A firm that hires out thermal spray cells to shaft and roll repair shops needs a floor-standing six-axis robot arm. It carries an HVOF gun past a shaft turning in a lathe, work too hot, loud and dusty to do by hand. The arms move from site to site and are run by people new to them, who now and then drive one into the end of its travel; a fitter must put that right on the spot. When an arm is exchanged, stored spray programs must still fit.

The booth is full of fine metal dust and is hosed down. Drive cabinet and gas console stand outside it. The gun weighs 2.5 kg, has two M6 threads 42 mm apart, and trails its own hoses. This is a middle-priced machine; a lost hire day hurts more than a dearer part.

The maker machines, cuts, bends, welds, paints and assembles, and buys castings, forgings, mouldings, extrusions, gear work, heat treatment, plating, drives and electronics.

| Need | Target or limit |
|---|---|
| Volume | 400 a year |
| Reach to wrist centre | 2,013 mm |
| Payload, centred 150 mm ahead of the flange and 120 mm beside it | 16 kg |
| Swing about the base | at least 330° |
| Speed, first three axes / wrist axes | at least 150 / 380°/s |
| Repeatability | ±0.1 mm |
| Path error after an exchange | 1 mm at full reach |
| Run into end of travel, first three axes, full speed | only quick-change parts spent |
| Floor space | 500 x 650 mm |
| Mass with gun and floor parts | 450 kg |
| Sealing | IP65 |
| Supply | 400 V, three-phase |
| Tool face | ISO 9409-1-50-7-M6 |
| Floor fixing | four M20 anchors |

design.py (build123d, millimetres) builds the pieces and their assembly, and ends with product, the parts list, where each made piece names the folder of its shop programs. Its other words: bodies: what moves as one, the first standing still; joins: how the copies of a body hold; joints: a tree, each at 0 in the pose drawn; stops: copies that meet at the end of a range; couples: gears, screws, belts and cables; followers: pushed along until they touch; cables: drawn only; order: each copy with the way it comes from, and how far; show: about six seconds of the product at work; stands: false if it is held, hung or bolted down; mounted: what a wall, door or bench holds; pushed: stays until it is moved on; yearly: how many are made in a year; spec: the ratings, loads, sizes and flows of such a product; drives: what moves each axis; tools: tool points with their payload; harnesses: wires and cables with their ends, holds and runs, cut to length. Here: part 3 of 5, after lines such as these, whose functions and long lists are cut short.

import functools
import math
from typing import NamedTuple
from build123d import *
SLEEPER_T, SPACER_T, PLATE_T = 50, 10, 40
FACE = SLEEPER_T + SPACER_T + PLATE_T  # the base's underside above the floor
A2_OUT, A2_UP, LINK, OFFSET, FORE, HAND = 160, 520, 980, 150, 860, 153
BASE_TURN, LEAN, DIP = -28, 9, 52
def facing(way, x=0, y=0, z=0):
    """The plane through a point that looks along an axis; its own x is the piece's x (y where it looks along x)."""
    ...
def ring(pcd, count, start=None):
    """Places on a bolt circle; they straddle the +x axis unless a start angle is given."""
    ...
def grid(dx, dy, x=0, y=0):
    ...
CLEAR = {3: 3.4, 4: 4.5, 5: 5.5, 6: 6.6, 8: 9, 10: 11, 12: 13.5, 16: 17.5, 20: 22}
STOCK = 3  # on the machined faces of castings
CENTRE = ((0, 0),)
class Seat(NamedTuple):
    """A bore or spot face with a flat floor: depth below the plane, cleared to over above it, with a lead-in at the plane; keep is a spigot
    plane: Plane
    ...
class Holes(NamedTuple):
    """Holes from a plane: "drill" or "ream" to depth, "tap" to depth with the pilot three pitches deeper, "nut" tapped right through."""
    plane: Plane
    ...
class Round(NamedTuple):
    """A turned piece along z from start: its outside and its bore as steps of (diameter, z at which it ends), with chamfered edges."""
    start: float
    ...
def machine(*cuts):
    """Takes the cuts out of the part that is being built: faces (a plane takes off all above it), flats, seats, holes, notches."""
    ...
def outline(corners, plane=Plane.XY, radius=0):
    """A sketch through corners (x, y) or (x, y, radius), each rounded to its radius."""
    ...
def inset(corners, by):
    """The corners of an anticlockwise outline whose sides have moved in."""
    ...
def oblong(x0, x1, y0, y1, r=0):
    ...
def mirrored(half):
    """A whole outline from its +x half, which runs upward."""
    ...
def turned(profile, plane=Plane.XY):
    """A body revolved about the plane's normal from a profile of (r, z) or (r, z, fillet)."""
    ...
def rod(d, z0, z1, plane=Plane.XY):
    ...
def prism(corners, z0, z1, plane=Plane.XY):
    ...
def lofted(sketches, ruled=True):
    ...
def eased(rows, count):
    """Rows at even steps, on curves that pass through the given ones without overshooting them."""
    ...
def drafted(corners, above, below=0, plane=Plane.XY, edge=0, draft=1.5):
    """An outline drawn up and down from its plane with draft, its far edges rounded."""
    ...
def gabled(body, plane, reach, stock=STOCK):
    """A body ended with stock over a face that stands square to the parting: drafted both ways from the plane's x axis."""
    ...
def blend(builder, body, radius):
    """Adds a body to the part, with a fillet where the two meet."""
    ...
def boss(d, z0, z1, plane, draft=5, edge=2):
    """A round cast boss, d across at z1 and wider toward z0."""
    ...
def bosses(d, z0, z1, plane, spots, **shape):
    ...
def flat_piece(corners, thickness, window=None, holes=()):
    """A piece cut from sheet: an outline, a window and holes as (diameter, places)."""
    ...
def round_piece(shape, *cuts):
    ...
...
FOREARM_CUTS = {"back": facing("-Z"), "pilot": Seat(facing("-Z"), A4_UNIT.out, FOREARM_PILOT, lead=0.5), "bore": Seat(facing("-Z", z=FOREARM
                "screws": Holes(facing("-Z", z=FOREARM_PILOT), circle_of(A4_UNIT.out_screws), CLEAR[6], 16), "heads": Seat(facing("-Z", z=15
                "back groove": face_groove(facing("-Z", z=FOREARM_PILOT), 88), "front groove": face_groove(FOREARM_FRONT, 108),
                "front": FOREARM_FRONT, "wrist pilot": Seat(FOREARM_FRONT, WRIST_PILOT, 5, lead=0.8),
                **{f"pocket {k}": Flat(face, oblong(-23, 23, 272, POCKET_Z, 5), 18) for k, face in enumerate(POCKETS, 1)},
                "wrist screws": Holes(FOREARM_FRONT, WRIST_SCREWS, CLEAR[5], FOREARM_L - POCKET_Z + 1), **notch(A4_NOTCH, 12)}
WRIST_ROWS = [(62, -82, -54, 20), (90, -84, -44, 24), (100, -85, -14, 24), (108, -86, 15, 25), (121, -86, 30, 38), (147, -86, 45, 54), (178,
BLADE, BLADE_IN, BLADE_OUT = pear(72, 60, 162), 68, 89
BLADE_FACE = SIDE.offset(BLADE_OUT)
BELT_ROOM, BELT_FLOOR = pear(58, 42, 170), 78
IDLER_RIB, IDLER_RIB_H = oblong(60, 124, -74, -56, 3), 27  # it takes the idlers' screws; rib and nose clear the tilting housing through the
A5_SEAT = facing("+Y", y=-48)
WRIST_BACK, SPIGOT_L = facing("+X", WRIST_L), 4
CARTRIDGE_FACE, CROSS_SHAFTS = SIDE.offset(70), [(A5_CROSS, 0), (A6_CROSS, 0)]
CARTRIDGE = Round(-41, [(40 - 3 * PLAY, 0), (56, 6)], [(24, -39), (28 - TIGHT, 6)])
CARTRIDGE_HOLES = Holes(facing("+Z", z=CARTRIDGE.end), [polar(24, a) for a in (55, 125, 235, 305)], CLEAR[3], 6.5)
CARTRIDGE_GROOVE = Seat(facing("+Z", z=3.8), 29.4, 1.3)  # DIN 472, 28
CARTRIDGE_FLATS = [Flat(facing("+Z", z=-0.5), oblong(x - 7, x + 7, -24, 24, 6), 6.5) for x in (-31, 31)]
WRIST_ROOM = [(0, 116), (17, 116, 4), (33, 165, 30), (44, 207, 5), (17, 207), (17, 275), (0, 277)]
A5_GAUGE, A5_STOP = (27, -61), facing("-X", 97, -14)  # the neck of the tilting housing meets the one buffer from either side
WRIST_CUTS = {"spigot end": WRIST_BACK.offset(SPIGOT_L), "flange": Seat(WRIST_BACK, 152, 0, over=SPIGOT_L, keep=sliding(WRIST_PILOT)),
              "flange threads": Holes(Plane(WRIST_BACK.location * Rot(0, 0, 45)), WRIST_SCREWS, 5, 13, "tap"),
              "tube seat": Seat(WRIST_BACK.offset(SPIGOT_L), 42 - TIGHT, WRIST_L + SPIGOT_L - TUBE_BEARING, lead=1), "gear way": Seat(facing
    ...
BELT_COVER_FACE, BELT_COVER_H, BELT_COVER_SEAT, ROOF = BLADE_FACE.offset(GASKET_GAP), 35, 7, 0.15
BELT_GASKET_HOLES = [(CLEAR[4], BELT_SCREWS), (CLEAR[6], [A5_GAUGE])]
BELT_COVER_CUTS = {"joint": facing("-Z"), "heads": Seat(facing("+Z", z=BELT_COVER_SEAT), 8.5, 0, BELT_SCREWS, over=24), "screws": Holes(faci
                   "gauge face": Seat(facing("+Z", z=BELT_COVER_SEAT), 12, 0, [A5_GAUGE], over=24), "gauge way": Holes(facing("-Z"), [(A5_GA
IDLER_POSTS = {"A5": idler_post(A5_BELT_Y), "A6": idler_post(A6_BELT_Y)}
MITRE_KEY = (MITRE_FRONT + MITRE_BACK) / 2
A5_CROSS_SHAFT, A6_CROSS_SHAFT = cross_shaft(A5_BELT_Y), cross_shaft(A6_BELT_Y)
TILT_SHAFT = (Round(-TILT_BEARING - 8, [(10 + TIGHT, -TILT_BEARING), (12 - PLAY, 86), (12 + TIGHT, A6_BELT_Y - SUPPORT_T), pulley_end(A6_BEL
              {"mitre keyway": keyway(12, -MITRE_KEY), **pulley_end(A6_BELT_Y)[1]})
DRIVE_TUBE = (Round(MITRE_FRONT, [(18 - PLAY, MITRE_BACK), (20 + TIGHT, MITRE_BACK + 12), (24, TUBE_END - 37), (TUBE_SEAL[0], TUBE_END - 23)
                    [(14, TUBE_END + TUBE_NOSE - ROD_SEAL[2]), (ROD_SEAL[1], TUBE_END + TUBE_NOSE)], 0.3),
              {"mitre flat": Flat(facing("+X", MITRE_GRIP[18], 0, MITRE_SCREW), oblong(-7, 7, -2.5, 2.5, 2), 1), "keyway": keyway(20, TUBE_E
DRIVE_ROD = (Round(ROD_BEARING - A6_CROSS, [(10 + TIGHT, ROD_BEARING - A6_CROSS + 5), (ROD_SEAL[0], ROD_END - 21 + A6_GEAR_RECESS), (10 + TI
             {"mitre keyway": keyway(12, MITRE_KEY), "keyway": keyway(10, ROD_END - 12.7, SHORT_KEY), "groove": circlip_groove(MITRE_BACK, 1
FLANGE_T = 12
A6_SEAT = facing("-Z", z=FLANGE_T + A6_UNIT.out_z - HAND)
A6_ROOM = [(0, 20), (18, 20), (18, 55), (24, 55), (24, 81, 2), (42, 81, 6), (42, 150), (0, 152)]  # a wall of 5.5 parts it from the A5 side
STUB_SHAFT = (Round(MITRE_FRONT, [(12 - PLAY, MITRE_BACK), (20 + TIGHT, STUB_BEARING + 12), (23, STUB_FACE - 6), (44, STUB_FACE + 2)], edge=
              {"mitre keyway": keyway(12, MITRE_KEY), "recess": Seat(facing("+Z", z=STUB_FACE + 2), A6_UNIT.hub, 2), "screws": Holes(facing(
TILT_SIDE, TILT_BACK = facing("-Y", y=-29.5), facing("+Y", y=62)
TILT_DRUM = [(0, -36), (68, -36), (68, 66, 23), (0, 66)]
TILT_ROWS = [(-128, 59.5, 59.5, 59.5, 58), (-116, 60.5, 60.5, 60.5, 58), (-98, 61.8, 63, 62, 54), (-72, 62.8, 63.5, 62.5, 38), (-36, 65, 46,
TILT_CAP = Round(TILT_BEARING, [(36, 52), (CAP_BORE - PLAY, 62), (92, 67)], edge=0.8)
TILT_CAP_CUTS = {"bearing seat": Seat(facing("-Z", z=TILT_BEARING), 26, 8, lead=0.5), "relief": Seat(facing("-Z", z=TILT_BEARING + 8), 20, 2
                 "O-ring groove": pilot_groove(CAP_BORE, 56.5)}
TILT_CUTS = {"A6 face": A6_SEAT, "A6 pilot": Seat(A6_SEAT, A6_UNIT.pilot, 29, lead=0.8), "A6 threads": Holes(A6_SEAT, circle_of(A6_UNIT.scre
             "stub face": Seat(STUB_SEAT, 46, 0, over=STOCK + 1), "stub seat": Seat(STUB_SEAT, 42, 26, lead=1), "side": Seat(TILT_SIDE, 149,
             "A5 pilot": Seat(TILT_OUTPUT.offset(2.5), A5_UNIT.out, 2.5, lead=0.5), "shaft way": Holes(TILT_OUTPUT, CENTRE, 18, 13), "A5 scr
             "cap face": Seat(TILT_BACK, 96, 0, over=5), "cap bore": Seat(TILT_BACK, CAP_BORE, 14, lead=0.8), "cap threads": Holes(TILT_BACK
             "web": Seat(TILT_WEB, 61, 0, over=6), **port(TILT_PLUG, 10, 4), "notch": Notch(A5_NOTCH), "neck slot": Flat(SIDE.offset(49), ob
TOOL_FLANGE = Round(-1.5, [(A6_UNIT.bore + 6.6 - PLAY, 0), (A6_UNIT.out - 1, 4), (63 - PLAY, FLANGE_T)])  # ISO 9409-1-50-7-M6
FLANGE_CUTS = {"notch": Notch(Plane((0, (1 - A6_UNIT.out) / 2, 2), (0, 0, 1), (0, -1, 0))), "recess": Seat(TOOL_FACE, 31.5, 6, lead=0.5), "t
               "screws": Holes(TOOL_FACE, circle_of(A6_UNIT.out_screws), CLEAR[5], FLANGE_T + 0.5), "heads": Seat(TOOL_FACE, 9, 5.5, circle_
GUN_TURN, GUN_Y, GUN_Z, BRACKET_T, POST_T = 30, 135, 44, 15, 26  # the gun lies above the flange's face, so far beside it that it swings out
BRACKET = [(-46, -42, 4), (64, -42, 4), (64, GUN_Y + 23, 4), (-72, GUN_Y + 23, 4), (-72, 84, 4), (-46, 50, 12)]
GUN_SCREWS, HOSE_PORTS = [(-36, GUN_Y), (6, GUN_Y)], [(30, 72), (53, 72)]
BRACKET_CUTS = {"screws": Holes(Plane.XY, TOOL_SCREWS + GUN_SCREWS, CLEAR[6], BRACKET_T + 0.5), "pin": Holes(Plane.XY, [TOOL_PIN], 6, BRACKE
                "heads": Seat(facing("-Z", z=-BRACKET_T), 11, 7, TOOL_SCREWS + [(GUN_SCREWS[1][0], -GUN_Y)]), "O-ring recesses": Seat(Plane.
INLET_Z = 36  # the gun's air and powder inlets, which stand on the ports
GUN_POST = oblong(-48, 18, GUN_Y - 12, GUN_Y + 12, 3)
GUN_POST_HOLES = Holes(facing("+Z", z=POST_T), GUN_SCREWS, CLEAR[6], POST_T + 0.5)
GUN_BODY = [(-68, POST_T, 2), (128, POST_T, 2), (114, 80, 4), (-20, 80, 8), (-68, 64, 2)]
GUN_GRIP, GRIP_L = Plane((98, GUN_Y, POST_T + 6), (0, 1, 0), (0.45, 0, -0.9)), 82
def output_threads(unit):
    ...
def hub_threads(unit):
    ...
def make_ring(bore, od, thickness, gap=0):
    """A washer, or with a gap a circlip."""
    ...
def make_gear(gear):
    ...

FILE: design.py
def make_a3_stop_block():
    """A foot with a blade across it, which backs the buffer's noses; the buffer is screwed to a step at the blade's inner end."""
    with BuildPart() as block:
        extrude(outline(A3_FOOT), amount=A3_FOOT_T, dir=(0, 0, -1))
        chamfer(block.faces().sort_by(Axis.Z)[0].edges(), A3_FOOT_LEAD)
        extrude(outline(oblong(A3_FOOT[0][0], A3_FOOT[1][0], -A3_BLADE_T / 2, A3_BLADE_T / 2)), amount=A3_BLADE_H, dir=(0, 0, 1))
        fillet(block.edges().filter_by(Axis.X).filter_by_position(Axis.Z, 0, 0).filter_by_position(Axis.Y, -A3_BLADE_T, A3_BLADE_T), A3_BLADE_ROOT)
        machine(*A3_BLOCK_CUTS.values())
    return block.part


def make_skirt_door():
    return flat_piece(DOOR, DOOR_T, holes=[(CLEAR[5], DOOR_SCREWS)])


def make_a1_buffer():
    return flat_piece(A1_BUFFER, A1_BUFFER_T, holes=[(CLEAR[6], [A1_BUFFER_SCREW])])


def make_a2_buffer():
    return flat_piece(A2_BUFFER, A2_BUFFER_T, holes=[(CLEAR[6], [A2_BUFFER_SCREW])])


def make_a3_buffer():
    return flat_piece(A3_BUFFER, A3_BUFFER_T, holes=[(CLEAR[3], [A3_BUFFER_SCREW])])


def make_a5_buffer():
    with BuildPart() as buffer:
        revolve(outline(A5_BUFFER, Plane.XZ), Axis.Z)
    return buffer.part


def make_gauge_holder():
    with BuildPart() as holder:
        extrude(outline(HOLDER), amount=HOLDER_T)
        machine(*HOLDER_CUTS.values())
    return holder.part


# ---------------------------------------------------------------- floor plates and base
def make_sleeper():
    with BuildPart() as sleeper:
        add(flat_piece(SLEEPER, SLEEPER_T, holes=[(CLEAR[20], ANCHORS)]))
        machine(SLEEPER_THREADS, ANCHOR_SEATS)
    return sleeper.part


def make_spacer():
    return make_ring(CLEAR[16], SPACER_D, SPACER_T)


def make_floor_plate():
    with BuildPart() as plate:
        extrude(outline(PLATE), amount=PLATE_T)
        machine(*PLATE_CUTS.values())
    return plate.part


@functools.cache
def base_casting():
    with BuildPart() as skin:
        loft([outline(FOOT, Plane.XY.offset(-STOCK)), outline(inset(FOOT, 0.8), Plane.XY.offset(FOOT_T)), outline(inset(FOOT, 4), Plane.XY.offset(FOOT_T + 6)), outline(APRON, Plane.XY.offset(APRON_Z))], ruled=True)
        add(turned(NECK))
        add(drafted(TERMINAL_BOX, TERMINAL_H - 5, plane=Plane.XY.offset(5), edge=4, draft=1.2))
        add(drafted(NOTCH_BOSS, 20 + STOCK, plane=Plane.XY.offset(A1_NOTCH.origin.Z - 20), draft=2))
    with BuildPart() as room:
        add(turned(BASE_ROOM))
        add(drafted(oblong(-60, 60, 60, PANEL_Y - 11, 14), TERMINAL_H - 8, plane=Plane.XY.offset(-STOCK), edge=5, draft=1.2))
        add(prism([(-10, -9, 6), (60, -11, 0), (60, 11, 0), (-10, 9, 6)], -18, STOCK, BASE_CLAMP), mode=Mode.SUBTRACT)
    return skin.part, room.part


def cast_piece(casting, cuts):
    """A casting, which is its skin less its room, machined."""
    skin, room = casting
    with BuildPart() as piece:
        add(skin)
        add(room, mode=Mode.SUBTRACT)
        machine(*cuts.values())
    return piece.part


def make_base():
    return cast_piece(base_casting(), BASE_CUTS)


def make_base_gasket():
    return flat_piece(BASE_SEAL, FOAM_T, inset(BASE_SEAL, BASE_SEAL_W))


def make_panel():
    return flat_piece(PANEL, PANEL_T, SOCKET_HOLE, PANEL_HOLES)


def make_panel_gasket():
    return flat_piece(PANEL, RUBBER_T, PANEL_WINDOW, [(CLEAR[5], PANEL_SCREWS)])


def make_motor_socket():
    with BuildPart() as socket:
        add(flat_piece(oblong(-57, 57, -22, 22, 4), 4, holes=[(CLEAR[4], grid(*SOCKET_PITCH))]))
        add([prism(oblong(-46, 46, -21, 21, 5), 4, 28), prism(oblong(-42, 42, -17, 17, 3), -12, 0)])
        add(prism(oblong(-42, 42, -17, 17, 3), 16, 28), mode=Mode.SUBTRACT)
    return socket.part


def make_data_socket():
    return round_piece(Round(-12, [(20, 0), (27, 4), (23, 22)]), Seat(facing("+Z", z=22), 18, 10))


def make_nut(thread, across, height):
    with BuildPart() as nut:
        with BuildSketch():
            RegularPolygon(across / 2, 6, major_radius=False)
            Circle(thread / 2, mode=Mode.SUBTRACT)
        extrude(amount=height)
    return nut.part


# ---------------------------------------------------------------- column
@functools.cache
def column_casting():
    pinion_axis = Plane((A2_MOTOR_SEAT.origin.X, 0, A2_UP), (1, 0, 0), (0, 1, 0))
    with BuildPart() as skin:
        add(turned(SKIRT))
        for spot in bosses(48, -36, STOCK, BUSH_FACE, BUSHES, edge=3, draft=10):
            blend(skin, spot, 5)
        blend(skin, drafted(TOWER, TOWER_NEAR, TOWER_FAR, SIDE, 12), 6)
        add(drafted(HAUNCH, 84, 66, SIDE, 16))
        add(drafted(HUMP, HUMP_NEAR, TOWER_FAR - 4, SIDE, 6))
        add(drafted(BOX, 27, plane=BOX_FACE.offset(STOCK - 27)))
        add(turned([(0, POT_Z - 2), (POT_D / 2, POT_Z, 8), (POT_D / 2, 336), (0, 336)], facing("+Z", A1_MOTOR_OUT)))
        add(drafted(LEDGE, 68, 68, SIDE, 2, 1.2))
        add(drafted(TAB, 16, 16, SIDE, 2))
        add(boss(24, -50, 2, A1_PLUG))
        add(drafted(CHEEK, CHEEK_Y, 8, SIDE))
        add(drafted(WEB, 0, 34, SIDE, 8))
        add(turned(DRUM, A2_BACK))
        add(drafted(GUSSET, 0, 54, SIDE, 2))
        add(drafted(oblong(-66, 68, -72, 78, 12), 8, 27 + STOCK, pinion_axis))
        add(boss(80, 0, 38, pinion_axis, edge=5))
        add(drafted(inset(STOP_PAD, -1.5), 48 + STOCK, plane=STOP_FACE.offset(-48), edge=2))
        add(drafted(inset(DOOR, -1), 30 + STOCK, plane=DOOR_FACE.offset(-30)))
        add(drafted(inset(HOLDER_PAD, -2), 58 + STOCK, plane=A2_HOLDER.offset(-58), edge=2))
        add(drafted(SHELF, SHELF_Y, plane=SIDE, edge=6))
        for block in SKIRT_BLOCKS:
            add(drafted(block, 160, plane=SIDE) & rod(2 * BLOCK_R, SKIRT_Z, DECK_Z))
    with BuildPart() as room:
        add(drafted([(-90, DECK_Z, 12), (87, DECK_Z, 12), (84, 437, 22), (-76, 437, 12), (-88, 415, 12)], TOWER_NEAR - TOWER_WALL, TOWER_FAR - TOWER_WALL, SIDE, 6))
        add(drafted([(60, DECK_Z, 8), (138, DECK_Z, 6), (138, 304, 8), (107, 330, 14), (60, 330, 8)], 72, 54, SIDE, 4) - rod(POT_D + 8, POT_Z, 340, facing("+Z", A1_MOTOR_OUT)))
        add(drafted(oblong(16, 76, 400, 489, 14), HUMP_NEAR - TOWER_WALL, TOWER_FAR - 15, SIDE, 3))
        add([boss(16, -50, STOCK, face) for face in (COLUMN_CLAMP, COLUMN_EARTH)], mode=Mode.SUBTRACT)
        add(drafted(STOP_PAD, 0, STOP_PAD_T, STOP_FACE, 4), mode=Mode.SUBTRACT)
        add(drafted(SIDE_WINDOW, 60, plane=SIDE.offset(88)))
        add(turned(SKIRT_ROOM))
        add(drafted(DOORWAY, 50, plane=DOOR_FACE.offset(-32)))
        add(turned(POT_ROOM, facing("+Z", A1_MOTOR_OUT)))
        add(turned(DRUM_ROOM, A2_BACK))
        add(turned([(0, -55), (28.5, -55), (31, 27, 3), (0, 27)], pinion_axis))
    return skin.part, room.part


def make_column():
    return cast_piece(column_casting(), COLUMN_CUTS)


def make_carrier_ring():
    with BuildPart() as carrier:
        add(rod(RING_OD, 0, RING_T))
        machine(*RING_CUTS.values())
    return carrier.part


def make_transport_bush():
    return round_piece(BUSH)


def crescent_body(wall):
    corners = [(-40, CRESCENT[0][1] + 5, 12), *CRESCENT[1:4], (*CRESCENT[4][:2], 12), (-40, CRESCENT[5][1], 12)]
    return drafted(inset(corners, wall), CRESCENT_H - wall, edge=6 - wall, draft=1)


def crescent_wells():
    top, r = CRESCENT_H - 1.5, DISH_D / 2
    mouths = ([(8.8, top - DISH_DEEP - 1), (r + 1, top - DISH_DEEP - 0.5), (r + 2.5, top)], [(9, top)])
    return [turned([(0, 0), (7.5, 0), *mouth, (0, top)], facing("+Z", *spot)) for spot, mouth in zip(CRESCENT_SCREWS, mouths)]


def crescent_bite():
    foot = inset(CRESCENT_BITE, (CRESCENT_H - CRESCENT_SEAT) * SHUT_OFF - 1)
    return lofted([outline(foot, Plane.XY.offset(CRESCENT_SEAT)), outline(inset(CRESCENT_BITE, -1), Plane.XY.offset(CRESCENT_H))])


def make_crescent_cover():
    """A hood over the harness loop, open toward motor and tower; two pegs locate it, and a sunk screw holds each end."""
    top = CRESCENT_H - 1.5
    ribs = [Plane((x, y, top), (x + A2_OUT, y - A2_UP, 0), (0, 0, -1)) for x, y in CRESCENT_PEGS]
    with BuildPart() as room:
        add(crescent_body(CRESCENT_WALL))
        walls, blades = room.part.shell(), [drafted(oblong(-4, 30, -1.8, 1.8), top, plane=rib, draft=0.55) for rib in ribs]
        add(blades, mode=Mode.SUBTRACT)
        fillet([edge for edge in room.edges() for blade in blades if edge.center().Z > 1 and max(body.distance_to(edge.center()) for body in (walls, blade)) < 0.01], RIB_ROOT)
    with BuildPart() as cover:
        add(crescent_body(0))
        add(room.part, mode=Mode.SUBTRACT)
        split(bisect_by=CRESCENT_END, keep=Keep.BOTTOM)
        add([prism(oblong(-2.6, 2.6, -0.9, 0.9), top - 1, top + 3, rib) for rib in ribs])
        add(crescent_wells())
        add(crescent_bite(), mode=Mode.SUBTRACT)
        with Locations(*CRESCENT_SCREWS):
            add(turned([(0, 0), (CLEAR[5] / 2, 0), (CLEAR[5] / 2, CRESCENT_SEAT), (5, CRESCENT_SEAT), (6.5, CRESCENT_H), (0, CRESCENT_H)]), mode=Mode.SUBTRACT)
        add(boss(DISH_D - 3, 0, DISH_DEEP, facing("-Z", *CRESCENT_SCREWS[0], CRESCENT_H), draft=10, edge=1.5), mode=Mode.SUBTRACT)
    return cover.part


@functools.cache
def box_casting():
    floor = Plane.XY.offset(-STOCK)
    return drafted(BOX, BOX_DEEP + 2 * STOCK, plane=floor, edge=6), drafted(BOX_ROOM, BOX_DEEP - 8, plane=floor, edge=5, draft=2)


def make_converter_box():
    return cast_piece(box_casting(), BOX_CUTS)


def make_box_gasket():
    return flat_piece(BOX, RUBBER_T, BOX_ROOM, [(CLEAR[5], BOX_SCREWS)])


def make_converter_lid():
    with BuildPart() as room:
        add(drafted(inset(LID, LID_WALL), LID_H - LID_WALL))
        with Locations(*LID_SCREWS):
            add(turned([(0, 0), (5.6, 0), (5.9, LID_H - 2), (0, LID_H - 2)]), mode=Mode.SUBTRACT)
        walls = [face for face in room.faces().filter_by(GeomType.PLANE) if abs(face.normal_at().Z) < 0.5]
        fillet([edge for wall in walls for edge in wall.edges() if abs(edge.tangent_at().Z) > 0.5], LID_WALL * 2 / 3)
        fillet(room.faces().sort_by(Axis.Z)[-1].edges(), LID_WALL / 2)
    with BuildPart() as lid:
        add(drafted(LID, LID_H, edge=3))
        add(room.part, mode=Mode.SUBTRACT)
        with Locations(*LID_SCREWS):
            add(turned([(0, 0), (CLEAR[4] / 2, 0), (CLEAR[4] / 2 + 0.1, LID_SEAT), (3.8, LID_SEAT), (4.1, LID_H), (0, LID_H)]), mode=Mode.SUBTRACT)
    return lid.part


def make_lid_gasket():
    return flat_piece(LID, FOAM_T, LID_WINDOW, [(CLEAR[4], LID_SCREWS)])


def make_converter_board():
    return flat_piece(oblong(-BOARD_W / 2, BOARD_W / 2, -BOARD_H / 2, BOARD_H / 2), BOARD_T, holes=[(3.2, BOARD_HOLES)])


# ---------------------------------------------------------------- link arm
def link_section(z, front, back, ridge, outer, wall=0):
    corners = [((front + back) / 2, ridge, 60), (back - 2, ridge + 7, 8), (back, LINK_PARTING, 0), (back - 14, outer, 16), (front + 14, outer, 16), (front, LINK_PARTING, 0), (front + 2, ridge + 7, 8)]
    return outline(inset(corners, wall), facing("+Z", z=z))


def elbow_lug():
    root = ELBOW_LUG_FACE.offset(-ELBOW_LUG_H)
    with BuildPart() as lug:
        add(drafted(BUTTRESS, 0, LINK_PARTING - root.origin.Y, root, draft=-1.5))
        blend(lug, drafted(ELBOW_LUG, ELBOW_LUG_H + STOCK + 1, plane=root.offset(-1)), ELBOW_LUG_ROOT)
        add(boss(2 * BUTTRESS_R, LINK_PARTING, A3_SEAT_Y - 10, facing("+Y", z=LINK), draft=1.5), mode=Mode.INTERSECT)
    return lug.part


@functools.cache
def link_casting():
    shoulder, elbow = facing("+Y"), facing("+Y", z=LINK)
    rows = list(eased(LINK_ROWS, 21))
    with BuildPart() as skin:
        loft([link_section(*row) for row in rows])
        add([turned(SHOULDER_HEAD, shoulder), turned(ELBOW_HEAD, elbow)])
        blend(skin, drafted(LUG, 40, plane=SIDE.offset(-LUG_Y - 40), edge=5, draft=3), 4)
        add(drafted(ELBOW_PAD, 22, plane=SIDE.offset(-102), edge=4, draft=8))
        add([elbow_lug(), boss(23, -8, 2.5, PAD_THREAD, draft=8, edge=1.5)])
        add(drafted(inset(HATCH, -1), 16 + STOCK, plane=HATCH_FACE.offset(-16)))
        add(turned([(0, 60), (62, 60), (58, A3_MOUTH.origin.Y + A3_CUP - STOCK, 5), (0, A3_MOUTH.origin.Y + A3_CUP - STOCK)], elbow), mode=Mode.SUBTRACT)
    with BuildPart() as room:
        loft([link_section(*row, LINK_WALL) for row in rows[1:-1]])
        add([rod(200, 90, A2_WEB.origin.Y + STOCK, shoulder), rod(150, 70, A3_WEB.origin.Y + STOCK, elbow), boss(20, -4, 15, -PAD_THREAD)], mode=Mode.SUBTRACT)
        for axis, web, mouth in ((shoulder, A2_WEB, SHOULDER_MOUTH), (elbow, A3_WEB, ELBOW_MOUTH)):
            floor = web.origin.Y + STOCK
            add(turned([(0, floor), (mouth / 2 + 2, floor, 2), (mouth / 2 - 1, LINK_BACK + 35), (0, LINK_BACK + 35)], axis))
        add(rod(300, -BULKHEAD_T, 0, BULKHEAD) - rod(BULKHEAD_HOLE, -BULKHEAD_T, 0, BULKHEAD), mode=Mode.SUBTRACT)
        add(drafted(LOOM_WAY, 20, plane=elbow.offset(LOOM_WAY_Y - 20), edge=5))
        add(prism(HATCH_PAD, -100, 100, facing("+X")), mode=Mode.SUBTRACT)
        add(drafted(HATCH_WINDOW, 60, plane=HATCH_FACE.offset(-25)))
        add([boss(18, -16, STOCK, face) for face in (LINK_CLAMP, LINK_EARTH)], mode=Mode.SUBTRACT)
    return skin.part, room.part

def make_link_arm():
    return cast_piece(link_casting(), LINK_CUTS)


def make_link_cap(mouth):
    """A dome over the harness where it leaves a sleeve, with a lip that enters the link arm."""
    r = mouth / 2
    with BuildPart() as cap:
        revolve(outline([(0, CAP_RISE - 3), (r * 0.6, CAP_RISE - 3, 30), (r - 4.2, 2), (r - 4, -3), (r - 1.5, -3), (r - 1.5, 0), (r + CAP_RIM, 0), (r + CAP_RIM, 4, 1.5), (r, 4, 4), (r * 0.62, CAP_RISE, 33), (0, CAP_RISE)], Plane.XZ), Axis.Z)
        with Locations(*cap_screws(mouth)):
            Hole(CLEAR[4] / 2)
    return cap.part


def make_shoulder_cap():
    return make_link_cap(SHOULDER_MOUTH)


def make_elbow_cap():
    return make_link_cap(ELBOW_MOUTH)


def make_cap_gasket(mouth):
    with BuildPart() as gasket:
        add(make_ring(mouth, mouth + 2 * CAP_RIM, FOAM_T))
        with Locations(*cap_screws(mouth)):
            Hole(CLEAR[4] / 2)
    return gasket.part


def make_shoulder_gasket():
    return make_cap_gasket(SHOULDER_MOUTH)


def make_elbow_gasket():
    return make_cap_gasket(ELBOW_MOUTH)


def make_hatch():
    return flat_piece(HATCH, HATCH_T, holes=[(CLEAR[4], HATCH_SCREWS)])


def make_hatch_gasket():
    return flat_piece(HATCH, FOAM_T, HATCH_WINDOW, [(CLEAR[4], HATCH_SCREWS)])


# ---------------------------------------------------------------- arm and forearm
def keel(wall):
    """The lobe under the arm that holds the A3 reducer; its flat side leans for draft."""
    sections = []
    for y, r, z, front, back, heel in KEEL_ROWS:
        corners = [(front, -10, 0), (front, -80, 0), (-r - 24, z + 26, 50), (-r * 0.6, z - r, r * 0.97), (r * 0.6, z - r, r * 0.97), (r + 4, heel - 14, 24), (back, heel, 0), (back, -10, 0)]
        sections.append(outline(inset(corners, wall), facing("-Y", y=y + wall * 0.6)))
    side = Plane((0, A3_SEAT_Y + STOCK - 1.6 * wall, -OFFSET - 80), z_dir=(0, 1, -0.02))
    heel = Plane((84, A3_SEAT_Y + STOCK - 1.3 * wall, -OFFSET - 80), z_dir=(0.2, 1, -0.02))
    return lofted(sections).split(side, Keep.BOTTOM).split(heel, Keep.BOTTOM).split(RIM_FACE.offset(-3 - 2 * wall), Keep.BOTTOM)


@functools.cache
def arm_casting():
    with BuildPart() as skin:
        shell = lofted([*(outline(row, facing("+X", x)) for x, row in ARM_ROWS), outline(LIP, RIM_FACE.offset(-LIP_DEEP)), outline(RIM, RIM_FACE.offset(-2)), outline(RIM, RIM_FACE.offset(8))])
        add(gabled(gabled(gabled(shell, RIM_FACE, 164), NOSE_FACE, 86), ARM_REST, 0, 0))
        add(keel(0))
        add(drafted(LOAD_PAD, 70, plane=facing("-Z", z=-80), draft=3).split(LOAD_PAD_FACE, Keep.BOTTOM))
    with BuildPart() as room:
        loft([*(outline(inset(row, ARM_WALL), facing("+X", x)) for x, row in ARM_ROWS), outline(inset(LIP, 11), RIM_FACE.offset(-LIP_DEEP))], ruled=True)
        add(keel(ARM_WALL + 1))
        add(gabled(prism(inset(RIM, RIM_WIDTH), -LIP_DEEP - 1, 50, RIM_FACE), RIM_FACE, 164, 40))
        add([rod(170, -17, 30, A3_SEAT), rod(2 * (BUTTRESS_R + ARM_WALL), -8, 30, A3_SEAT)], mode=Mode.SUBTRACT)
        add(drafted(A3_STOP_PAD, 0, 30 + A3_FOOT_T + A3_STOP_FLOOR, A3_STOP.offset(30), edge=4), mode=Mode.SUBTRACT)
        add([boss(16, -45, STOCK, face, draft=2) for face in (A3_GAUGE, ARM_EARTH)], mode=Mode.SUBTRACT)
        add(rod(ELBOW_UNIT.pilot - 2 * STOCK, -30, -4, A3_SEAT))
        add(bosses(16, -50, STOCK, A3_PLATE_FACE, A3_SLOTS, draft=2), mode=Mode.SUBTRACT)
        add(bosses(15, -10, 22, facing("+X", NOSE_X), [(y, -z) for y, z in NOSE_SCREWS + NOSE_PINS], draft=0, edge=4), mode=Mode.SUBTRACT)
        add([boss(16, -10, 15, -face) for face in LOAD_FACES], mode=Mode.SUBTRACT)
    return skin.part, room.part


def make_arm_housing():
    return cast_piece(arm_casting(), ARM_CUTS)


def cover_body(wall):
    with BuildPart() as hood:
        loft([outline(inset(row, wall), facing("+X", x)) for x, row in COVER_ROWS])
        split(bisect_by=COVER_BACK.offset(-wall), keep=Keep.BOTTOM)
        back = hood.faces().sort_by(Axis.X)[-1]
        fillet([e for e in back.edges() if e.center().Y < 60 and e.center().Z > -190], COVER_ROUND - wall)
        split(bisect_by=COVER_UNDER.offset(-wall), keep=Keep.BOTTOM)
    with BuildPart() as body:
        add(COVER_FACE.location.inverse() * hood.part)
        add(drafted(inset([(x, y, r or 30) for x, y, r in RIM], 1.5 * wall), COVER_H, plane=Plane.XY.offset(-STOCK), draft=2), mode=Mode.INTERSECT)
        if wall:
            add([drafted(foot, COVER_H, plane=Plane.XY.offset(-2 * STOCK), draft=-1.5) for foot in COVER_BOSSES], mode=Mode.SUBTRACT)
    return body.part


@functools.cache
def cover_casting():
    return cover_body(0), cover_body(COVER_WALL)


def make_arm_cover():
    return cast_piece(cover_casting(), COVER_CUTS)


def make_arm_gasket():
    return flat_piece(inset(RIM, 0.5), RUBBER_T, inset(RIM, RIM_WIDTH), [(CLEAR[5], COVER_SCREWS)])


def make_a3_motor_plate():
    with BuildPart() as plate:
        extrude(outline(A3_PLATE), amount=A3_PLATE_T)
        machine(*A3_PLATE_CUTS.values())
    return plate.part


@functools.cache
def a4_casting():
    with BuildPart() as skin:
        add(drafted([(y, z, r or 20) for y, z, r in NOSE], A4_FLANGE + STOCK, plane=Plane.XY.offset(-STOCK), edge=1.5))
        add(turned(A4_NECK))
        add(drafted(oblong(62, A4_HOLDER.origin.X + STOCK + 1, -11, 11, 3), A4_LENGTH - 20, plane=Plane.XY.offset(20), draft=1.2))
    with BuildPart() as room:
        add(turned(A4_ROOM))
        add(bosses(22, -STOCK, 48, Plane.XY, ring(128, 3, 30), draft=1), mode=Mode.SUBTRACT)
    return skin.part, room.part


def make_a4_housing():
    return cast_piece(a4_casting(), A4_CUTS)


def make_wrist_motor_plate():
    with BuildPart() as plate:
        extrude(outline(MOTOR_PLATE), amount=-MOTOR_PLATE_T)
        machine(*MOTOR_PLATE_CUTS.values())
    return plate.part


@functools.cache
def forearm_casting():
    tube = lofted([outline(ring(2 * r, 8, 0), Plane.XY.offset(z), corner) for z, r, corner in eased(FOREARM_ROWS, 16)], ruled=False)
    return gabled(gabled(tube, FOREARM_FRONT, 72), facing("-Z"), 68), turned(FOREARM_ROOM)


def make_forearm():
    return cast_piece(forearm_casting(), FOREARM_CUTS)


# ---------------------------------------------------------------- wrist
@functools.cache
def wrist_casting():
    with BuildPart() as skin:
        nose = lofted([facing("+X", x, (y0 + y1) / 2) * Face(Wire(Edge.make_circle(1))).transform_geometry(Matrix([[(y1 - y0) / 2, 0, 0, 0], [0, h, 0, 0], [0, 0, 1, 0]])) for x, y0, y1, h in eased(WRIST_ROWS, 24)], ruled=False)
        add(gabled(nose, WRIST_BACK.offset(SPIGOT_L), 72))
        blade = prism(BLADE, BLADE_IN - 4, BLADE_OUT + 8, SIDE)
        add(gabled(gabled(blade, BLADE_FACE, 72), facing("+Y", y=-BLADE_IN), 72, -1))
        add(gabled(rod(142, -30, 8, A5_SEAT), A5_SEAT, 71))
        add(gabled(rod(24, -12, 8, A5_STOP), A5_STOP, 12))
        add(drafted(IDLER_RIB, IDLER_RIB_H, IDLER_RIB_H, edge=2))
    with BuildPart() as room:
        add(turned(WRIST_ROOM, facing("+X")))
        add(gabled(prism(inset(BELT_ROOM, STOCK), BELT_FLOOR + STOCK, 130, SIDE), BLADE_FACE, 60, 30))
        add(turned([(0, -40), (42, -40), (42, 28), (0, 30)], A5_SEAT))
        add([rod(34, 0, BLADE_OUT, facing("-Y", x)) for x, _ in CROSS_SHAFTS])
    return skin.part, room.part


def make_wrist_housing():
    return cast_piece(wrist_casting(), WRIST_CUTS)


def roofed(corners, levels, ridge):
    """An outline that moves in by levels of (height, inset), under a roof with its ridge along x."""
    with BuildPart() as body:
        loft([outline(inset(corners, by), Plane.XY.offset(z)) for z, by in levels], ruled=True)
        for side in (1, -1):
            split(bisect_by=Plane((0, 0, ridge), z_dir=(0, side * ROOF, 1)), keep=Keep.BOTTOM)
    return body.part


@functools.cache
def belt_cover_casting():
    return roofed(BLADE, [(-STOCK, 0), (9, 0.5), (BELT_COVER_H + 1, 19)], BELT_COVER_H), roofed(BELT_ROOM, [(-STOCK, 0), (6, 0.5), (BELT_COVER_H - 4, 12)], BELT_COVER_H - 5)


def make_belt_cover():
    return cast_piece(belt_cover_casting(), BELT_COVER_CUTS)


def make_belt_gasket():
    return flat_piece(inset(BLADE, 0.5), RUBBER_T, BELT_ROOM, BELT_GASKET_HOLES)


def make_cartridge():
    return round_piece(CARTRIDGE, CARTRIDGE_GROOVE, CARTRIDGE_HOLES, *CARTRIDGE_FLATS)


def make_shaft(shaft):
    return round_piece(shaft[0], *shaft[1].values())


@functools.cache
def tilt_casting():
    def section(z, half, near, far, corner):
        return outline(mirrored([(0, -near - 0.5, 0), (half, 1 - near, min(near, half) - 4), (half, far - 1, corner - 2), (0, far + 0.5, 0)]), Plane.XY.offset(z))

    with BuildPart() as skin:
        add(gabled(lofted([section(*row) for row in eased(TILT_ROWS, 20)], ruled=False), Plane(A6_SEAT.location * Rot(0, 0, 90)), 60))
        add(gabled(gabled(turned(TILT_DRUM, facing("+Y")), Plane(TILT_SIDE.location * Rot(0, 0, 90)), 68), Plane(TILT_BACK.location * Rot(0, 0, 90)), 48, 2))
    with BuildPart() as room:
        add(turned([(0, -16), (56, -16, 6), (56, 50, 14), (33, 50), (33, 95), (0, 97)], facing("+Y")))
        split(bisect_by=Plane.XY.offset(-35), keep=Keep.TOP)
        add(turned(A6_ROOM, facing("-Z")))
    return skin.part, room.part


def make_tilting_housing():
    return cast_piece(tilt_casting(), TILT_CUTS)


def make_tilt_cap():
    return round_piece(TILT_CAP, *TILT_CAP_CUTS.values())


def make_tool_flange():
    return round_piece(TOOL_FLANGE, *FLANGE_CUTS.values())


# ---------------------------------------------------------------- gun
def make_gun_bracket():
    with BuildPart() as bracket:
        extrude(outline(BRACKET), amount=-BRACKET_T)
        machine(*BRACKET_CUTS.values())
    return bracket.part


def make_gun_post():
    with BuildPart() as post:
        extrude(outline(GUN_POST), amount=POST_T)
        machine(GUN_POST_HOLES)
    return post.part


def gun_threads():
    return Holes(facing("-Z", z=POST_T), [(x, -y) for x, y in GUN_SCREWS], 6, 14, "tap")


def make_gun_body():
    with BuildPart() as gun:
        add(prism(GUN_BODY, -19, 19, SIDE.offset(-GUN_Y)))
        add(turned([(0, 0), (12, 0), (12, 34), (9, 36), (9, 48), (11, 49), (11, 60), (9, 61), (9, 68), (12, 69), (12, GRIP_L), (0, GRIP_L)], GUN_GRIP))
        with Locations(facing("-Y", 76, GUN_Y, POST_T - 11).location):
            Torus(12, 1.8)
        for x, y in HOSE_PORTS:
            add([turned([(0, 0), (9.5, 0), (9.5, 3), (6, 3), (6, INLET_Z + 7, 2), (0, INLET_Z + 7)], facing("+Z", x, y)), rod(9, y, GUN_Y, facing("+Y", x, 0, INLET_Z))])
            add([rod(6, 0, INLET_Z + 3, facing("+Z", x, y)), rod(5, y, GUN_Y, facing("+Y", x, 0, INLET_Z))], mode=Mode.SUBTRACT)
        machine(gun_threads())
    return gun.part


def make_gun_barrel():
    """Nozzle nut and air cap, with the powder block and its feed tube under them."""
    axis = facing("-X", GUN_BODY[0][0], GUN_Y, GUN_Z)
    with BuildPart() as barrel:
        add(turned([(4, 0), (17, 0), (17, 12), (20, 12), (20, 22, 2), (12, 25), (10, 25), (10, 79), (4, 79)], axis))
        add(prism(oblong(-9, 9, 8, 35, 2), 50, 77, axis))
        add(rod(6, 4, 50, Plane(axis.location * Pos(0, 27))))
        add(prism(oblong(-5, 5, 14, 32, 2), 1, 11, axis))
    return barrel.part


# ---------------------------------------------------------------- gears and shafts by name
def make_a1_gear():
    return make_gear(A1_GEAR)


def make_a2_gear():
    return make_gear(A2_GEAR)


def make_a4_gear():
    return make_gear(A4_GEAR)


def make_a5_gear():
    return make_gear(A5_GEAR)


def make_a6_gear():
    return make_gear(A6_GEAR)


def make_a1_pinion():
    return make_gear(A1_PINION)


def make_a2_pinion():
    return make_gear(A2_PINION)


def make_a4_pinion():
    return make_gear(A4_PINION)


def make_a5_pinion():
    return make_gear(A5_PINION)


def make_a6_pinion():
    return make_gear(A6_PINION)


def make_a5_cross_shaft():
    return make_shaft(A5_CROSS_SHAFT)


def make_a6_cross_shaft():
    return make_shaft(A6_CROSS_SHAFT)


def make_a5_idler_post():
    return make_shaft(IDLER_POSTS["A5"])


def make_a6_idler_post():
    return make_shaft(IDLER_POSTS["A6"])


def make_tilt_shaft():
    return make_shaft(TILT_SHAFT)


def make_stub_shaft():
    return make_shaft(STUB_SHAFT)


def make_drive_tube():
    return make_shaft(DRIVE_TUBE)


def make_drive_rod():
    return make_shaft(DRIVE_ROD)


# ---------------------------------------------------------------- where the links stand
COLUMN_AT = Pos(0, 0, FACE)

BASE_AT = COLUMN_AT * Rot(0, 0, BASE_TURN)
PLATE_AT = BASE_AT * Pos(0, 0, -PLATE_T)
PANEL_AT = BASE_AT * PANEL_FACE.offset(GASKET_GAP).location
BOX_AT = COLUMN_AT * BOX_FACE.offset(GASKET_GAP).location
LINK_AT = COLUMN_AT * Pos(-A2_OUT, 0, A2_UP) * Rot(0, -LEAN, 0)
ARM_AT = LINK_AT * Pos(0, 0, LINK) * Rot(0, LEAN - DIP, 0) * Pos(0, 0, OFFSET)
NOSE_AT = ARM_AT * NOSE_FACE.location
FOREARM_AT = ARM_AT * facing("-X", -FOREARM_FROM).location * Rot(0, 0, 45)
WRIST_AT = ARM_AT * Pos(-FORE, 0, 0)
HAND_AT = WRIST_AT * Rot(0, DIP, 0)
GUN_AT = HAND_AT * Pos(0, 0, -HAND) * Rot(0, 0, GUN_TURN)
FLIP = Rot(180, 0, 0)
FLANGE_AT = GUN_AT * Pos(0, 0, FLANGE_T) * FLIP
SEAT_AT = {"A1": COLUMN_AT * A1_SEAT.location, "A2": COLUMN_AT * A2_SEAT.location, "A3": ARM_AT * A3_SEAT.location,
           "A4": NOSE_AT * A4_FRONT.location, "A5": WRIST_AT * A5_SEAT.location, "A6": HAND_AT * A6_SEAT.location}
MOTOR_AT = {"A1": COLUMN_AT * A1_MOTOR_SEAT.location, "A2": COLUMN_AT * A2_MOTOR_SEAT.location, "A3": ARM_AT * A3_MOTOR_SEAT.location,
            **{axis: NOSE_AT * Pos(*spot, -MOTOR_PLATE_T) * FLIP for axis, spot in zip(("A4", "A5", "A6"), WRIST_MOTORS)}}
TUBE_AT, ROD_AT = (WRIST_AT * facing("+X", x).location for x in (A5_CROSS, A6_CROSS))
CROSS_AT = {"A5": WRIST_AT * facing("-Y", A5_CROSS).location, "A6": WRIST_AT * facing("-Y", A6_CROSS).location}
TILT_SHAFT_AT, STUB_AT = HAND_AT * SIDE.location, HAND_AT * facing("-Z").location * Rot(0, 0, -90)
IDLER_AT = {axis: WRIST_AT * SIDE.offset(BELT_FLOOR).location * Pos(*spot) * Rot(0, 0, IDLER_TURN[axis]) for axis, spot in IDLERS.items()}
UNITS = {"A1": MAIN_UNIT, "A2": MAIN_UNIT, "A3": ELBOW_UNIT, "A4": A4_UNIT, "A5": A5_UNIT, "A6": A6_UNIT}
MOTOR_COPIES = {"A1": ("Main", 1), "A2": ("Main", 2), "A3": ("Elbow", 1), "A4": ("Wrist", 1), "A5": ("Wrist", 2), "A6": ("Wrist", 3)}
MOTORS = {"Main": MAIN_MOTOR, "Elbow": ELBOW_MOTOR, "Wrist": WRIST_MOTOR}

# ---------------------------------------------------------------- fitting: each step places its copies and says how they come in
AT, BODIES, JOINS = {}, {"frame": []}, []


def on(frame, plane=Plane.XY, spots=CENTRE, up=0, turn=Rot()):
    return [frame * plane.location * Pos(*spot, up) * turn for spot in spots]


def point(place, x=0, y=0, z=0):
    return [round(v, 4) for v in (place * Pos(x, y, z)).position]


def way(place, x=0, y=0, z=1):
    return [round(v, 6) for v in (place * Pos(x, y, z)).position - place.position]


def coming(place, travel):
    """Along the place's z, from below if the travel is negative; or by moves in its axes; or by a word."""
    if isinstance(travel, list):
        return {"path": [way(place, *move) for move in travel]}
    return {"in_place": travel} if isinstance(travel, str) else {"from": way(place, z=math.copysign(1, travel)), "travel": abs(travel)}


def put(name, body, places, travel=100, join=None):
    places = places if isinstance(places, list) else [places]
    copies = [f"{name}-{len(AT.get(name, [])) + k + 1}" for k in range(len(places))]
    AT.setdefault(name, []).extend(places)
    BODIES.setdefault(body, []).extend(copies)
    JOINS.extend([copy, *join] for copy in copies if join)
    return {"put": copies, **coming(places[0], travel)}


def last(name):
    return f"{name}-{len(AT[name])}"


def together(*steps):
    return {**steps[0], "put": [copy for step in steps for copy in step["put"]]}


def group(name, place, travel, steps):
    return [{"group": name, "steps": steps}, {"put": [f"@{name}"], **coming(place, travel)}]


def screws(size, body, frame, holes, grip, travel=100):
    """Cap screws into tapped holes, their heads grip above them."""
    return put(f"Screw {size}", body, on(frame, holes.plane, holes.at, grip), travel)


def sideways(name, body, frame, spots, up, moves):
    """Copies under an overhang, one by one; x of their moves points away from the frame's axis."""
    return [put(name, body, frame * Pos(x, y, up) * Rot(0, 0, math.degrees(math.atan2(y, x))), moves) for x, y in spots]


def set_screw(d, length, body, shaft, r, z):
    return put(f"Set screw M{d}x{length}", body, shaft * facing("+X", r + length, 0, z).location, 120)


def bearing(size, place, travel, inner, outer):
    """Both rings; each is given as its body and the copy that it is pressed into."""
    return together(*(put(f"Bearing {size} {name}", body, place, travel, seat and (seat, "press")) for name, (body, seat) in (("inner ring", inner), ("outer ring", outer))))


def o_ring(body, frame, groove):
    """Stretched into a groove round a pilot, or laid into one in a face."""
    name, place = f"O-ring {groove.keep:g}", frame * groove.plane.location
    return put(name, body, place, "opened") if groove.over else put(name, body, place * Pos(0, 0, -GROOVE_DEEP / 2), 30)


def gasket(name, body, place, thickness, travel=100):
    """At its thickness as cut, in the middle of the gap that squeezes it."""
    return put(f"{name} gasket", body, place * Pos(0, 0, (GASKET_GAP - thickness) / 2), travel)


def reducer(axis, case, output, turn=0):
    """A reducer with its O-ring; the output is turned as the link that it carries."""
    seat = SEAT_AT[axis]
    return [together(put(f"{axis} reducer case", case, seat), put(f"{axis} reducer output", output, seat * Rot(0, 0, turn)), put(f"{axis} reducer input", f"{axis} input", seat)),
            o_ring(case, seat, pilot_groove(UNITS[axis].pilot, O_RING_Z))]


def on_hub(axis, name, sunk, size, grip):
    unit = UNITS[axis]
    return [put(name, f"{axis} input", SEAT_AT[axis] * Pos(0, 0, unit.hub_z + sunk) * FLIP), screws(size, f"{axis} input", SEAT_AT[axis], hub_threads(unit), grip)]


def case_screws(axis, body, size):
    unit = UNITS[axis]
    return put(f"Screw {size}", body, on(SEAT_AT[axis], spots=circle_of(unit.screws), up=unit.flange - unit.sunk))


def output_screws(axis, body, size, grip, travel=200):
    return screws(size, body, AT[f"{axis} reducer output"][0], output_threads(UNITS[axis]), grip, travel)


def link_screws(axis, size, web):
    """Output screws on washers, which spread their pull over the link arm's aluminium."""
    holes = output_threads(UNITS[axis])
    return [put(f"Washer M{holes.d}", "link", on(AT[f"{axis} reducer output"][0], holes.plane, holes.at, web), 200), output_screws(axis, "link", size, web + WASHERS[holes.d][2])]


def sleeve_in(axis, body, place, travel):
    return group(f"{axis} sleeve", place, travel, [put("Sleeve", body, place), o_ring(body, place, SLEEVE_GROOVE), *edge_bushes(body, place, SLEEVE, last("Sleeve"))])


def dog(body, frame, face):
    return [put("Stop dog", body, frame * face.location), screws("M10x25", body, frame, dog_threads(face), DOG_H - DOG_CUTS["heads"].depth)]


def buffers(axis, body, frame, threads, thickness):
    """The buffer for the other way lies turned over. A spanner reaches their hexagon screws from the side."""
    seats = [frame * holes.plane.location for holes in threads]
    return [put(f"{axis} buffer", body, [seats[0], seats[1] * Pos(0, 0, thickness) * FLIP]), *(put("Hexagon screw M6x30", body, on(frame, holes.plane, holes.at, thickness)) for holes in threads)]


def holder(body, frame, face):
    return [put("Gauge holder", body, frame * face.location), put("Screw M5x16", body, on(frame, face, HOLDER_SCREWS, HOLDER_T))]


def edge_bushes(body, place, sleeve, copy):
    return [put(f"Edge bush {sleeve.inside[0][0]}", body, place * end, 40, (copy, "press")) for end in (Pos(0, 0, sleeve.end), Pos(0, 0, sleeve.start) * FLIP)]


def earth_screw(body, place):
    return [put("Washer M5", body, place * Pos(0, 0, TERMINAL_T), 200), put("Screw M5x10", body, place * Pos(0, 0, TERMINAL_T + WASHERS[5][2]), 200)]


def servo(axis, kind, body, wheel, gap, screw, phase=0):
    """A motor with its pinion or pulley, locked by a set screw over the key."""
    motor, seat, rotor = MOTORS[kind], MOTOR_AT[axis], f"{axis} rotor"
    hub = seat * Rot(0, 0, phase) * Pos(0, 0, -gap) * FLIP
    return [together(*(put(f"{kind} motor {part}", body, seat) for part in ("stator", "brake", "resolver")), put(f"{kind} motor rotor", rotor, seat * Rot(0, 0, phase))),
            put(wheel, rotor, hub), set_screw(*screw[:2], rotor, hub, motor.shaft / 2 + KEY_HUB[motor.key] - KEY_GAP, screw[2])]


def main_servo(axis):
    if axis == "A2":
        return servo(axis, "Main", "column", "A2 pinion", PINION_GAP, (6, 6, 7))
    return servo(axis, "Main", "column", "Coupling hub", A1_MOTOR_SEAT.origin.Z - PINION_FOOT.origin.Z - PINION_HUB - 2 * JAW_HUB - JAW_GAP, (6, 12, JAW_HUB / 2))


def pinion_shaft():
    """The A1 pinion goes into its pot with its bearings and its half of the coupling."""
    place, shaft = COLUMN_AT * PINION_FOOT.location, ("A1 rotor", "A1 pinion-1")
    hub = place * Pos(0, 0, PINION_HUB)
    return [*group("A1 pinion shaft", place, 300, [
        put("A1 pinion", "A1 rotor", place), bearing("6807", place, -40, shaft, ("column", None)), bearing("6812", place * Pos(0, 0, PINION_BEARING), 60, shaft, ("column", None)),
        put("Key 6", "A1 rotor", place * PINION_KEYWAY.plane.location * Rot(0, 0, 90), 80, ("A1 pinion-1", "press")),
        put("Coupling hub", "A1 rotor", hub), set_screw(6, 12, "A1 rotor", hub, MAIN_MOTOR.shaft / 2 + KEY_HUB[MAIN_MOTOR.key] - KEY_GAP, JAW_HUB / 2),
        put("Coupling spider", "A1 rotor", hub * Pos(0, 0, JAW_HUB))]),
        put("Circlip 78", "column", COLUMN_AT * POT_GROOVE.plane.location * FLIP, -300, ("Column-1", "snap"))]


def motor_screws(axis, kind, body, size):
    motor = MOTORS[kind]
    return put(f"Screw {size}", body, on(MOTOR_AT[axis], spots=circle_of(motor.screws), up=motor.flange), 60)


def mitre(bore, body, place, travel=-100, join=None):
    """The gear is pushed home against its shoulder, circlip or shim ring, which takes its thrust, and locked there."""
    return [put(f"Mitre gear {bore}", body, place, travel, join), set_screw(4, 4 if bore in SHAFT_KEY else 5, body, place, MITRE_GRIP[bore], MITRE_SCREW)]


def shim(body, place, travel=-100):
    """Chosen from the measured depths of housing and shaft, it sets the mitre gear's mounting distance."""
    return put("Shim ring", body, place * Pos(0, 0, MITRE_BACK), travel)


def support(body, shaft, y):
    return put("Support washer", body, shaft * Pos(0, 0, y - SUPPORT_T))


def key(body, shaft, cuts, copy, name="Key 3"):
    return put(name, body, shaft * cuts["keyway"].plane.location * Rot(0, 0, 90), [(0, 0, 3), (100, 0, 0)], (copy, "press"))


def mitre_key(bore, place, body, copy):
    return put(f"Key {SHAFT_KEY[bore]}", body, place * keyway(bore, MITRE_KEY).plane.location * Rot(0, 0, 90), 80, (copy, "press"))


def idler(axis, screw):
    place, post, (shape, cuts) = IDLER_AT[axis], f"{axis} idler post", IDLER_POSTS[axis]
    return [*group(f"{axis} idler", place, 100, [put(post, "forearm", place), bearing("6004", place * Pos(0, 0, shape.outside[0][1]), 40, ("forearm", f"{post}-1"), (f"{axis} idler", None)),
                                                 put("Circlip 20", "forearm", place * cuts["groove"].plane.location, 40, (f"{post}-1", "snap"))]), screws(screw, "forearm", place, cuts["screw"], -cuts["head"].depth)]


def keyed_pulley(body, shaft, y):
    return [put("Wrist pulley", body, shaft * Pos(0, 0, y)), put("Washer M4", body, shaft * Pos(0, 0, y + WRIST_PULLEY_L)), put("Screw M4x8", body, shaft * Pos(0, 0, y + WRIST_PULLEY_L + WASHERS[4][2]))]


def cross_drive(axis, shaft, belt_y):
    place, body, name = CROSS_AT[axis], f"{axis} cross shaft", f"{axis} cross shaft-1"
    face, cartridge = place * Pos(0, 0, -CARTRIDGE_FACE.origin.Y), f"Cartridge-{len(AT.get('Cartridge', [])) + 1}"
    (_, inner), (_, outer) = shaft[0].outside[1:3]
    return [*group(f"{axis} cartridge", place, 150, [
        put(body, body, place),
        bearing("6001", place * Pos(0, 0, inner - 8), -60, (body, name), ("forearm", cartridge)), bearing("6001", place * Pos(0, 0, outer), 80, (body, name), ("forearm", cartridge)),
        put("Cartridge", "forearm", face, -100), put("Circlip 28", "forearm", place * Pos(0, 0, outer + 8), 80, (cartridge, "snap")),
        shim(body, place), mitre_key(12, place, body, name), *mitre(12, body, place), support(body, place, belt_y), key(body, place, shaft[1], name)]),
        screws("M3x12", "forearm", face, CARTRIDGE_HOLES, 0)]


def clamp(body, place, travel):
    return [put("Harness clamp", body, place, travel), put("Screw M6x12", body, place * Pos(0, 0, CLAMP_TAB), travel)]


def plug(body, place, travel=60, name="Oil plug"):
    return [put("Sealing ring", body, place, travel), put(name, body, place * Pos(0, 0, PLUG_RING[2]), travel)]


def gauge_on(body, place, travel=30):
    return put("Gauge cartridge", body, place, travel)


def fit_floor():
    return [put("Sleeper", "frame", [BASE_AT * Pos(0, y, -FACE) * Rot(0, 0, turn) for y, turn in zip(SLEEPER_Y, (0, 180))]),
            put("Spacer", "frame", on(PLATE_AT, spots=PLATE_SCREWS, up=-SPACER_T)), put("Floor plate", "frame", PLATE_AT),
            screws("M16x55", "frame", PLATE_AT, PLATE_CUTS["heads"], -PLATE_CUTS["heads"].depth),
            *(put(name, "frame", BASE_AT * Pos(*spot) * Rot(0, 0, PIN_LINE), 60, ("Floor plate-1", "press")) for name, spot in zip(("Round pin", "Diamond pin"), BASE_PINS)),
            screws("M16x20", "frame", PLATE_AT, PLATE_CUTS["side stops"], 0),
            gasket("Base", "frame", BASE_AT, FOAM_T)]


def fit_base():
    track = BASE_AT * TRACK.location
    return [put("Base", "frame", BASE_AT), o_ring("frame", BASE_AT, BASE_CUTS["O-ring groove"]),
            *(step for face in TRACK_DOGS for step in dog("frame", BASE_AT, face)), *buffers("A1", "frame", BASE_AT, TRACK_BUFFERS, A1_BUFFER_T),
            *group("stop ring", track, 100, [put("Stop ring", "stop ring", track), *dog("stop ring", track, STOP_RING_THREADS.plane)]),
            put("Ring keeper", "frame", on(track, spots=KEEPER_THREADS.at)), screws("M5x20", "frame", BASE_AT, KEEPER_THREADS, KEEPER_HOLE.plane.origin.Z)]


def fit_column():
    ring_at, block = COLUMN_AT * Pos(A1_SEAT.origin), COLUMN_AT * STOP_FACE.location
    return [*group("column and base", COLUMN_AT, 100, [
        put("Column", "column", COLUMN_AT),
        *(put("Shaft seal", "column", SEAT_AT[axis] * Pos(0, 0, -SEAL_IN - 9), 200, ("Column-1", "press")) for axis in ("A1", "A2")),
        *(step for face in (A1_PLUG, A1_DRAIN, A2_PLUG, A2_DRAIN) for step in plug("column", COLUMN_AT * face.location)), gauge_on("column", COLUMN_AT * A1_GAUGE.location),
        *holder("column", COLUMN_AT, A2_HOLDER), gauge_on("column", COLUMN_AT * A2_HOLDER.location * FLIP),
        put("Gland M32", "column", COLUMN_AT * TOWER_GLAND.location, 40), put("Gland M20", "column", on(COLUMN_AT, HUMP_FACE, [HUMP_POWER]), 40), put("Gland M12", "column", on(COLUMN_AT, HUMP_FACE, [HUMP_SIGNAL]), 40),
        put("Transport bush", "column", on(COLUMN_AT, BUSH_FACE, BUSHES)), screws("M10x16", "column", COLUMN_AT, COLUMN_CUTS["bush threads"], 2),
        *group("A1 reducer", SEAT_AT["A1"], 200, [*reducer("A1", "column", "frame", -BASE_TURN), put("Carrier ring", "column", ring_at), case_screws("A1", "column", "M8x25"),
                                                  o_ring("column", ring_at, RING_CUTS["O-ring groove"]), *on_hub("A1", "A1 gear", HUB_IN, "M6x20", WEB_T), *dog("column", ring_at, RING_CUTS["dog threads"].plane)]),
        screws("M8x30", "column", COLUMN_AT, COLUMN_CUTS["ring threads"], RING_FLANGE),
        *group("base", BASE_AT, -100, fit_base()), output_screws("A1", "frame", "M10x40", OUT_WEB),
        *sleeve_in("A1", "frame", BASE_AT * Pos(0, 0, BASE_ROOF), -320), screws("M5x12", "frame", BASE_AT, BASE_CUTS["sleeve threads"], -SLEEVE.start, 200),
        *earth_screw("frame", BASE_AT * BASE_EARTH.location)]),
        *sideways("Washer M20", "frame", BASE_AT, BOLTS, BOLT_SEAT, [(0, 0, 40), (400, 0, 0)]), *sideways("Screw M20x50", "frame", BASE_AT, BOLTS, BOLT_SEAT + WASHERS[20][2], [(0, 0, 75), (400, 0, 0)]),
        *group("A2 reducer", SEAT_AT["A2"], 200, [*reducer("A2", "column", "link", -LEAN), *on_hub("A2", "A2 gear", HUB_IN, "M6x20", WEB_T)]), case_screws("A2", "column", "M8x25"), *pinion_shaft(),
        put("Stop block", "column", block), screws("M12x35", "column", block, BLOCK_CUTS["heads"], -BLOCK_CUTS["heads"].depth), *buffers("A2", "column", block, BLOCK_BUFFERS, A2_BUFFER_T),
        *(step for axis in ("A1", "A2") for step in [put(f"O-ring {MAIN_MOTOR.pilot - 2 * CORD:g}", "column", MOTOR_AT[axis] * Pos(0, 0, -MOTOR_PILOT - GROOVE_DEEP / 2), 300),
                                                       *group(f"{axis} motor", MOTOR_AT[axis], 300, main_servo(axis)),
                                                       *sideways("Screw M8x25", "column", MOTOR_AT[axis], circle_of(MAIN_MOTOR.screws), MAIN_MOTOR.flange, [(0, 0, 130), (3, 0, 0), (0, 0, 350)])])]


def fit_link():
    return [*group("link arm", SEAT_AT["A2"], 200, [put("Link arm", "link", LINK_AT), o_ring("link", LINK_AT, LINK_CUTS["O-ring groove"])]),
            *link_screws("A2", "M10x40", OUT_WEB),
            *sleeve_in("A2", "link", LINK_AT * A2_WEB.location * FLIP, -250), screws("M5x12", "link", LINK_AT, LINK_CUTS["A2 sleeve threads"], -SLEEVE.start)]


def fit_arm():
    plate, belt = ARM_AT * A3_PLATE_FACE.location, SEAT_AT["A3"] * Pos(0, 0, ELBOW_UNIT.hub_z + 2 - A3_PULLEY_L / 2) * FLIP * Rot(0, 0, A3_BELT_ANGLE)
    sleeve, stop = LINK_AT * A3_WEB.location * FLIP, ARM_AT * A3_STOP.location
    return [*group("arm", SEAT_AT["A3"], -150, [
        put("Arm housing", "arm", ARM_AT),
        *group("A3 reducer", SEAT_AT["A3"], 150, [*reducer("A3", "arm", "link", DIP - LEAN), *on_hub("A3", "A3 driven pulley", 2, "M5x16", 8)]), case_screws("A3", "arm", "M6x16"),
        put("A3 stop block", "arm", stop), screws("M6x20", "arm", stop, A3_BLOCK_CUTS["heads"], -A3_BLOCK_CUTS["heads"].depth),
        put("A3 buffer", "arm", stop * A3_BUFFER_SEAT.location), screws("M3x16", "arm", stop, A3_BLOCK_CUTS["buffer thread"], A3_BUFFER_T), gauge_on("arm", ARM_AT * A3_GAUGE.location, 200),
        *group("A3 motor", plate, 300, [*servo("A3", "Elbow", "arm", "A3 motor pulley", ELBOW_MOTOR.shaft_l - A3_PULLEY_L, (4, 5, A3_PULLEY_L / 2), A3_PHASE),
                                        put("A3 motor plate", "arm", plate, -100), motor_screws("A3", "Elbow", "arm", "M6x16"), put("Standoff M6", "arm", plate * Pos(*ARM_CLAMP, A3_PLATE_T))]),
        put("A3 belt", "arm", belt, "wound"),
        put("Washer M6", "arm", on(plate, spots=A3_SLOTS, up=A3_PLATE_T), 200), screws("M6x20", "arm", ARM_AT, ARM_CUTS["plate threads"], A3_PLATE_T + WASHERS[6][2], 200)]),
        *link_screws("A3", "M8x30", A3_WEB.origin.Y - A3_OUTPUT.origin.Y),
        *group("A3 sleeve", sleeve, -200, [put("Elbow sleeve", "link", sleeve), *edge_bushes("link", sleeve, ELBOW_SLEEVE, "Elbow sleeve-1")]), screws("M5x12", "link", LINK_AT, LINK_CUTS["A3 sleeve threads"], -ELBOW_SLEEVE.start)]
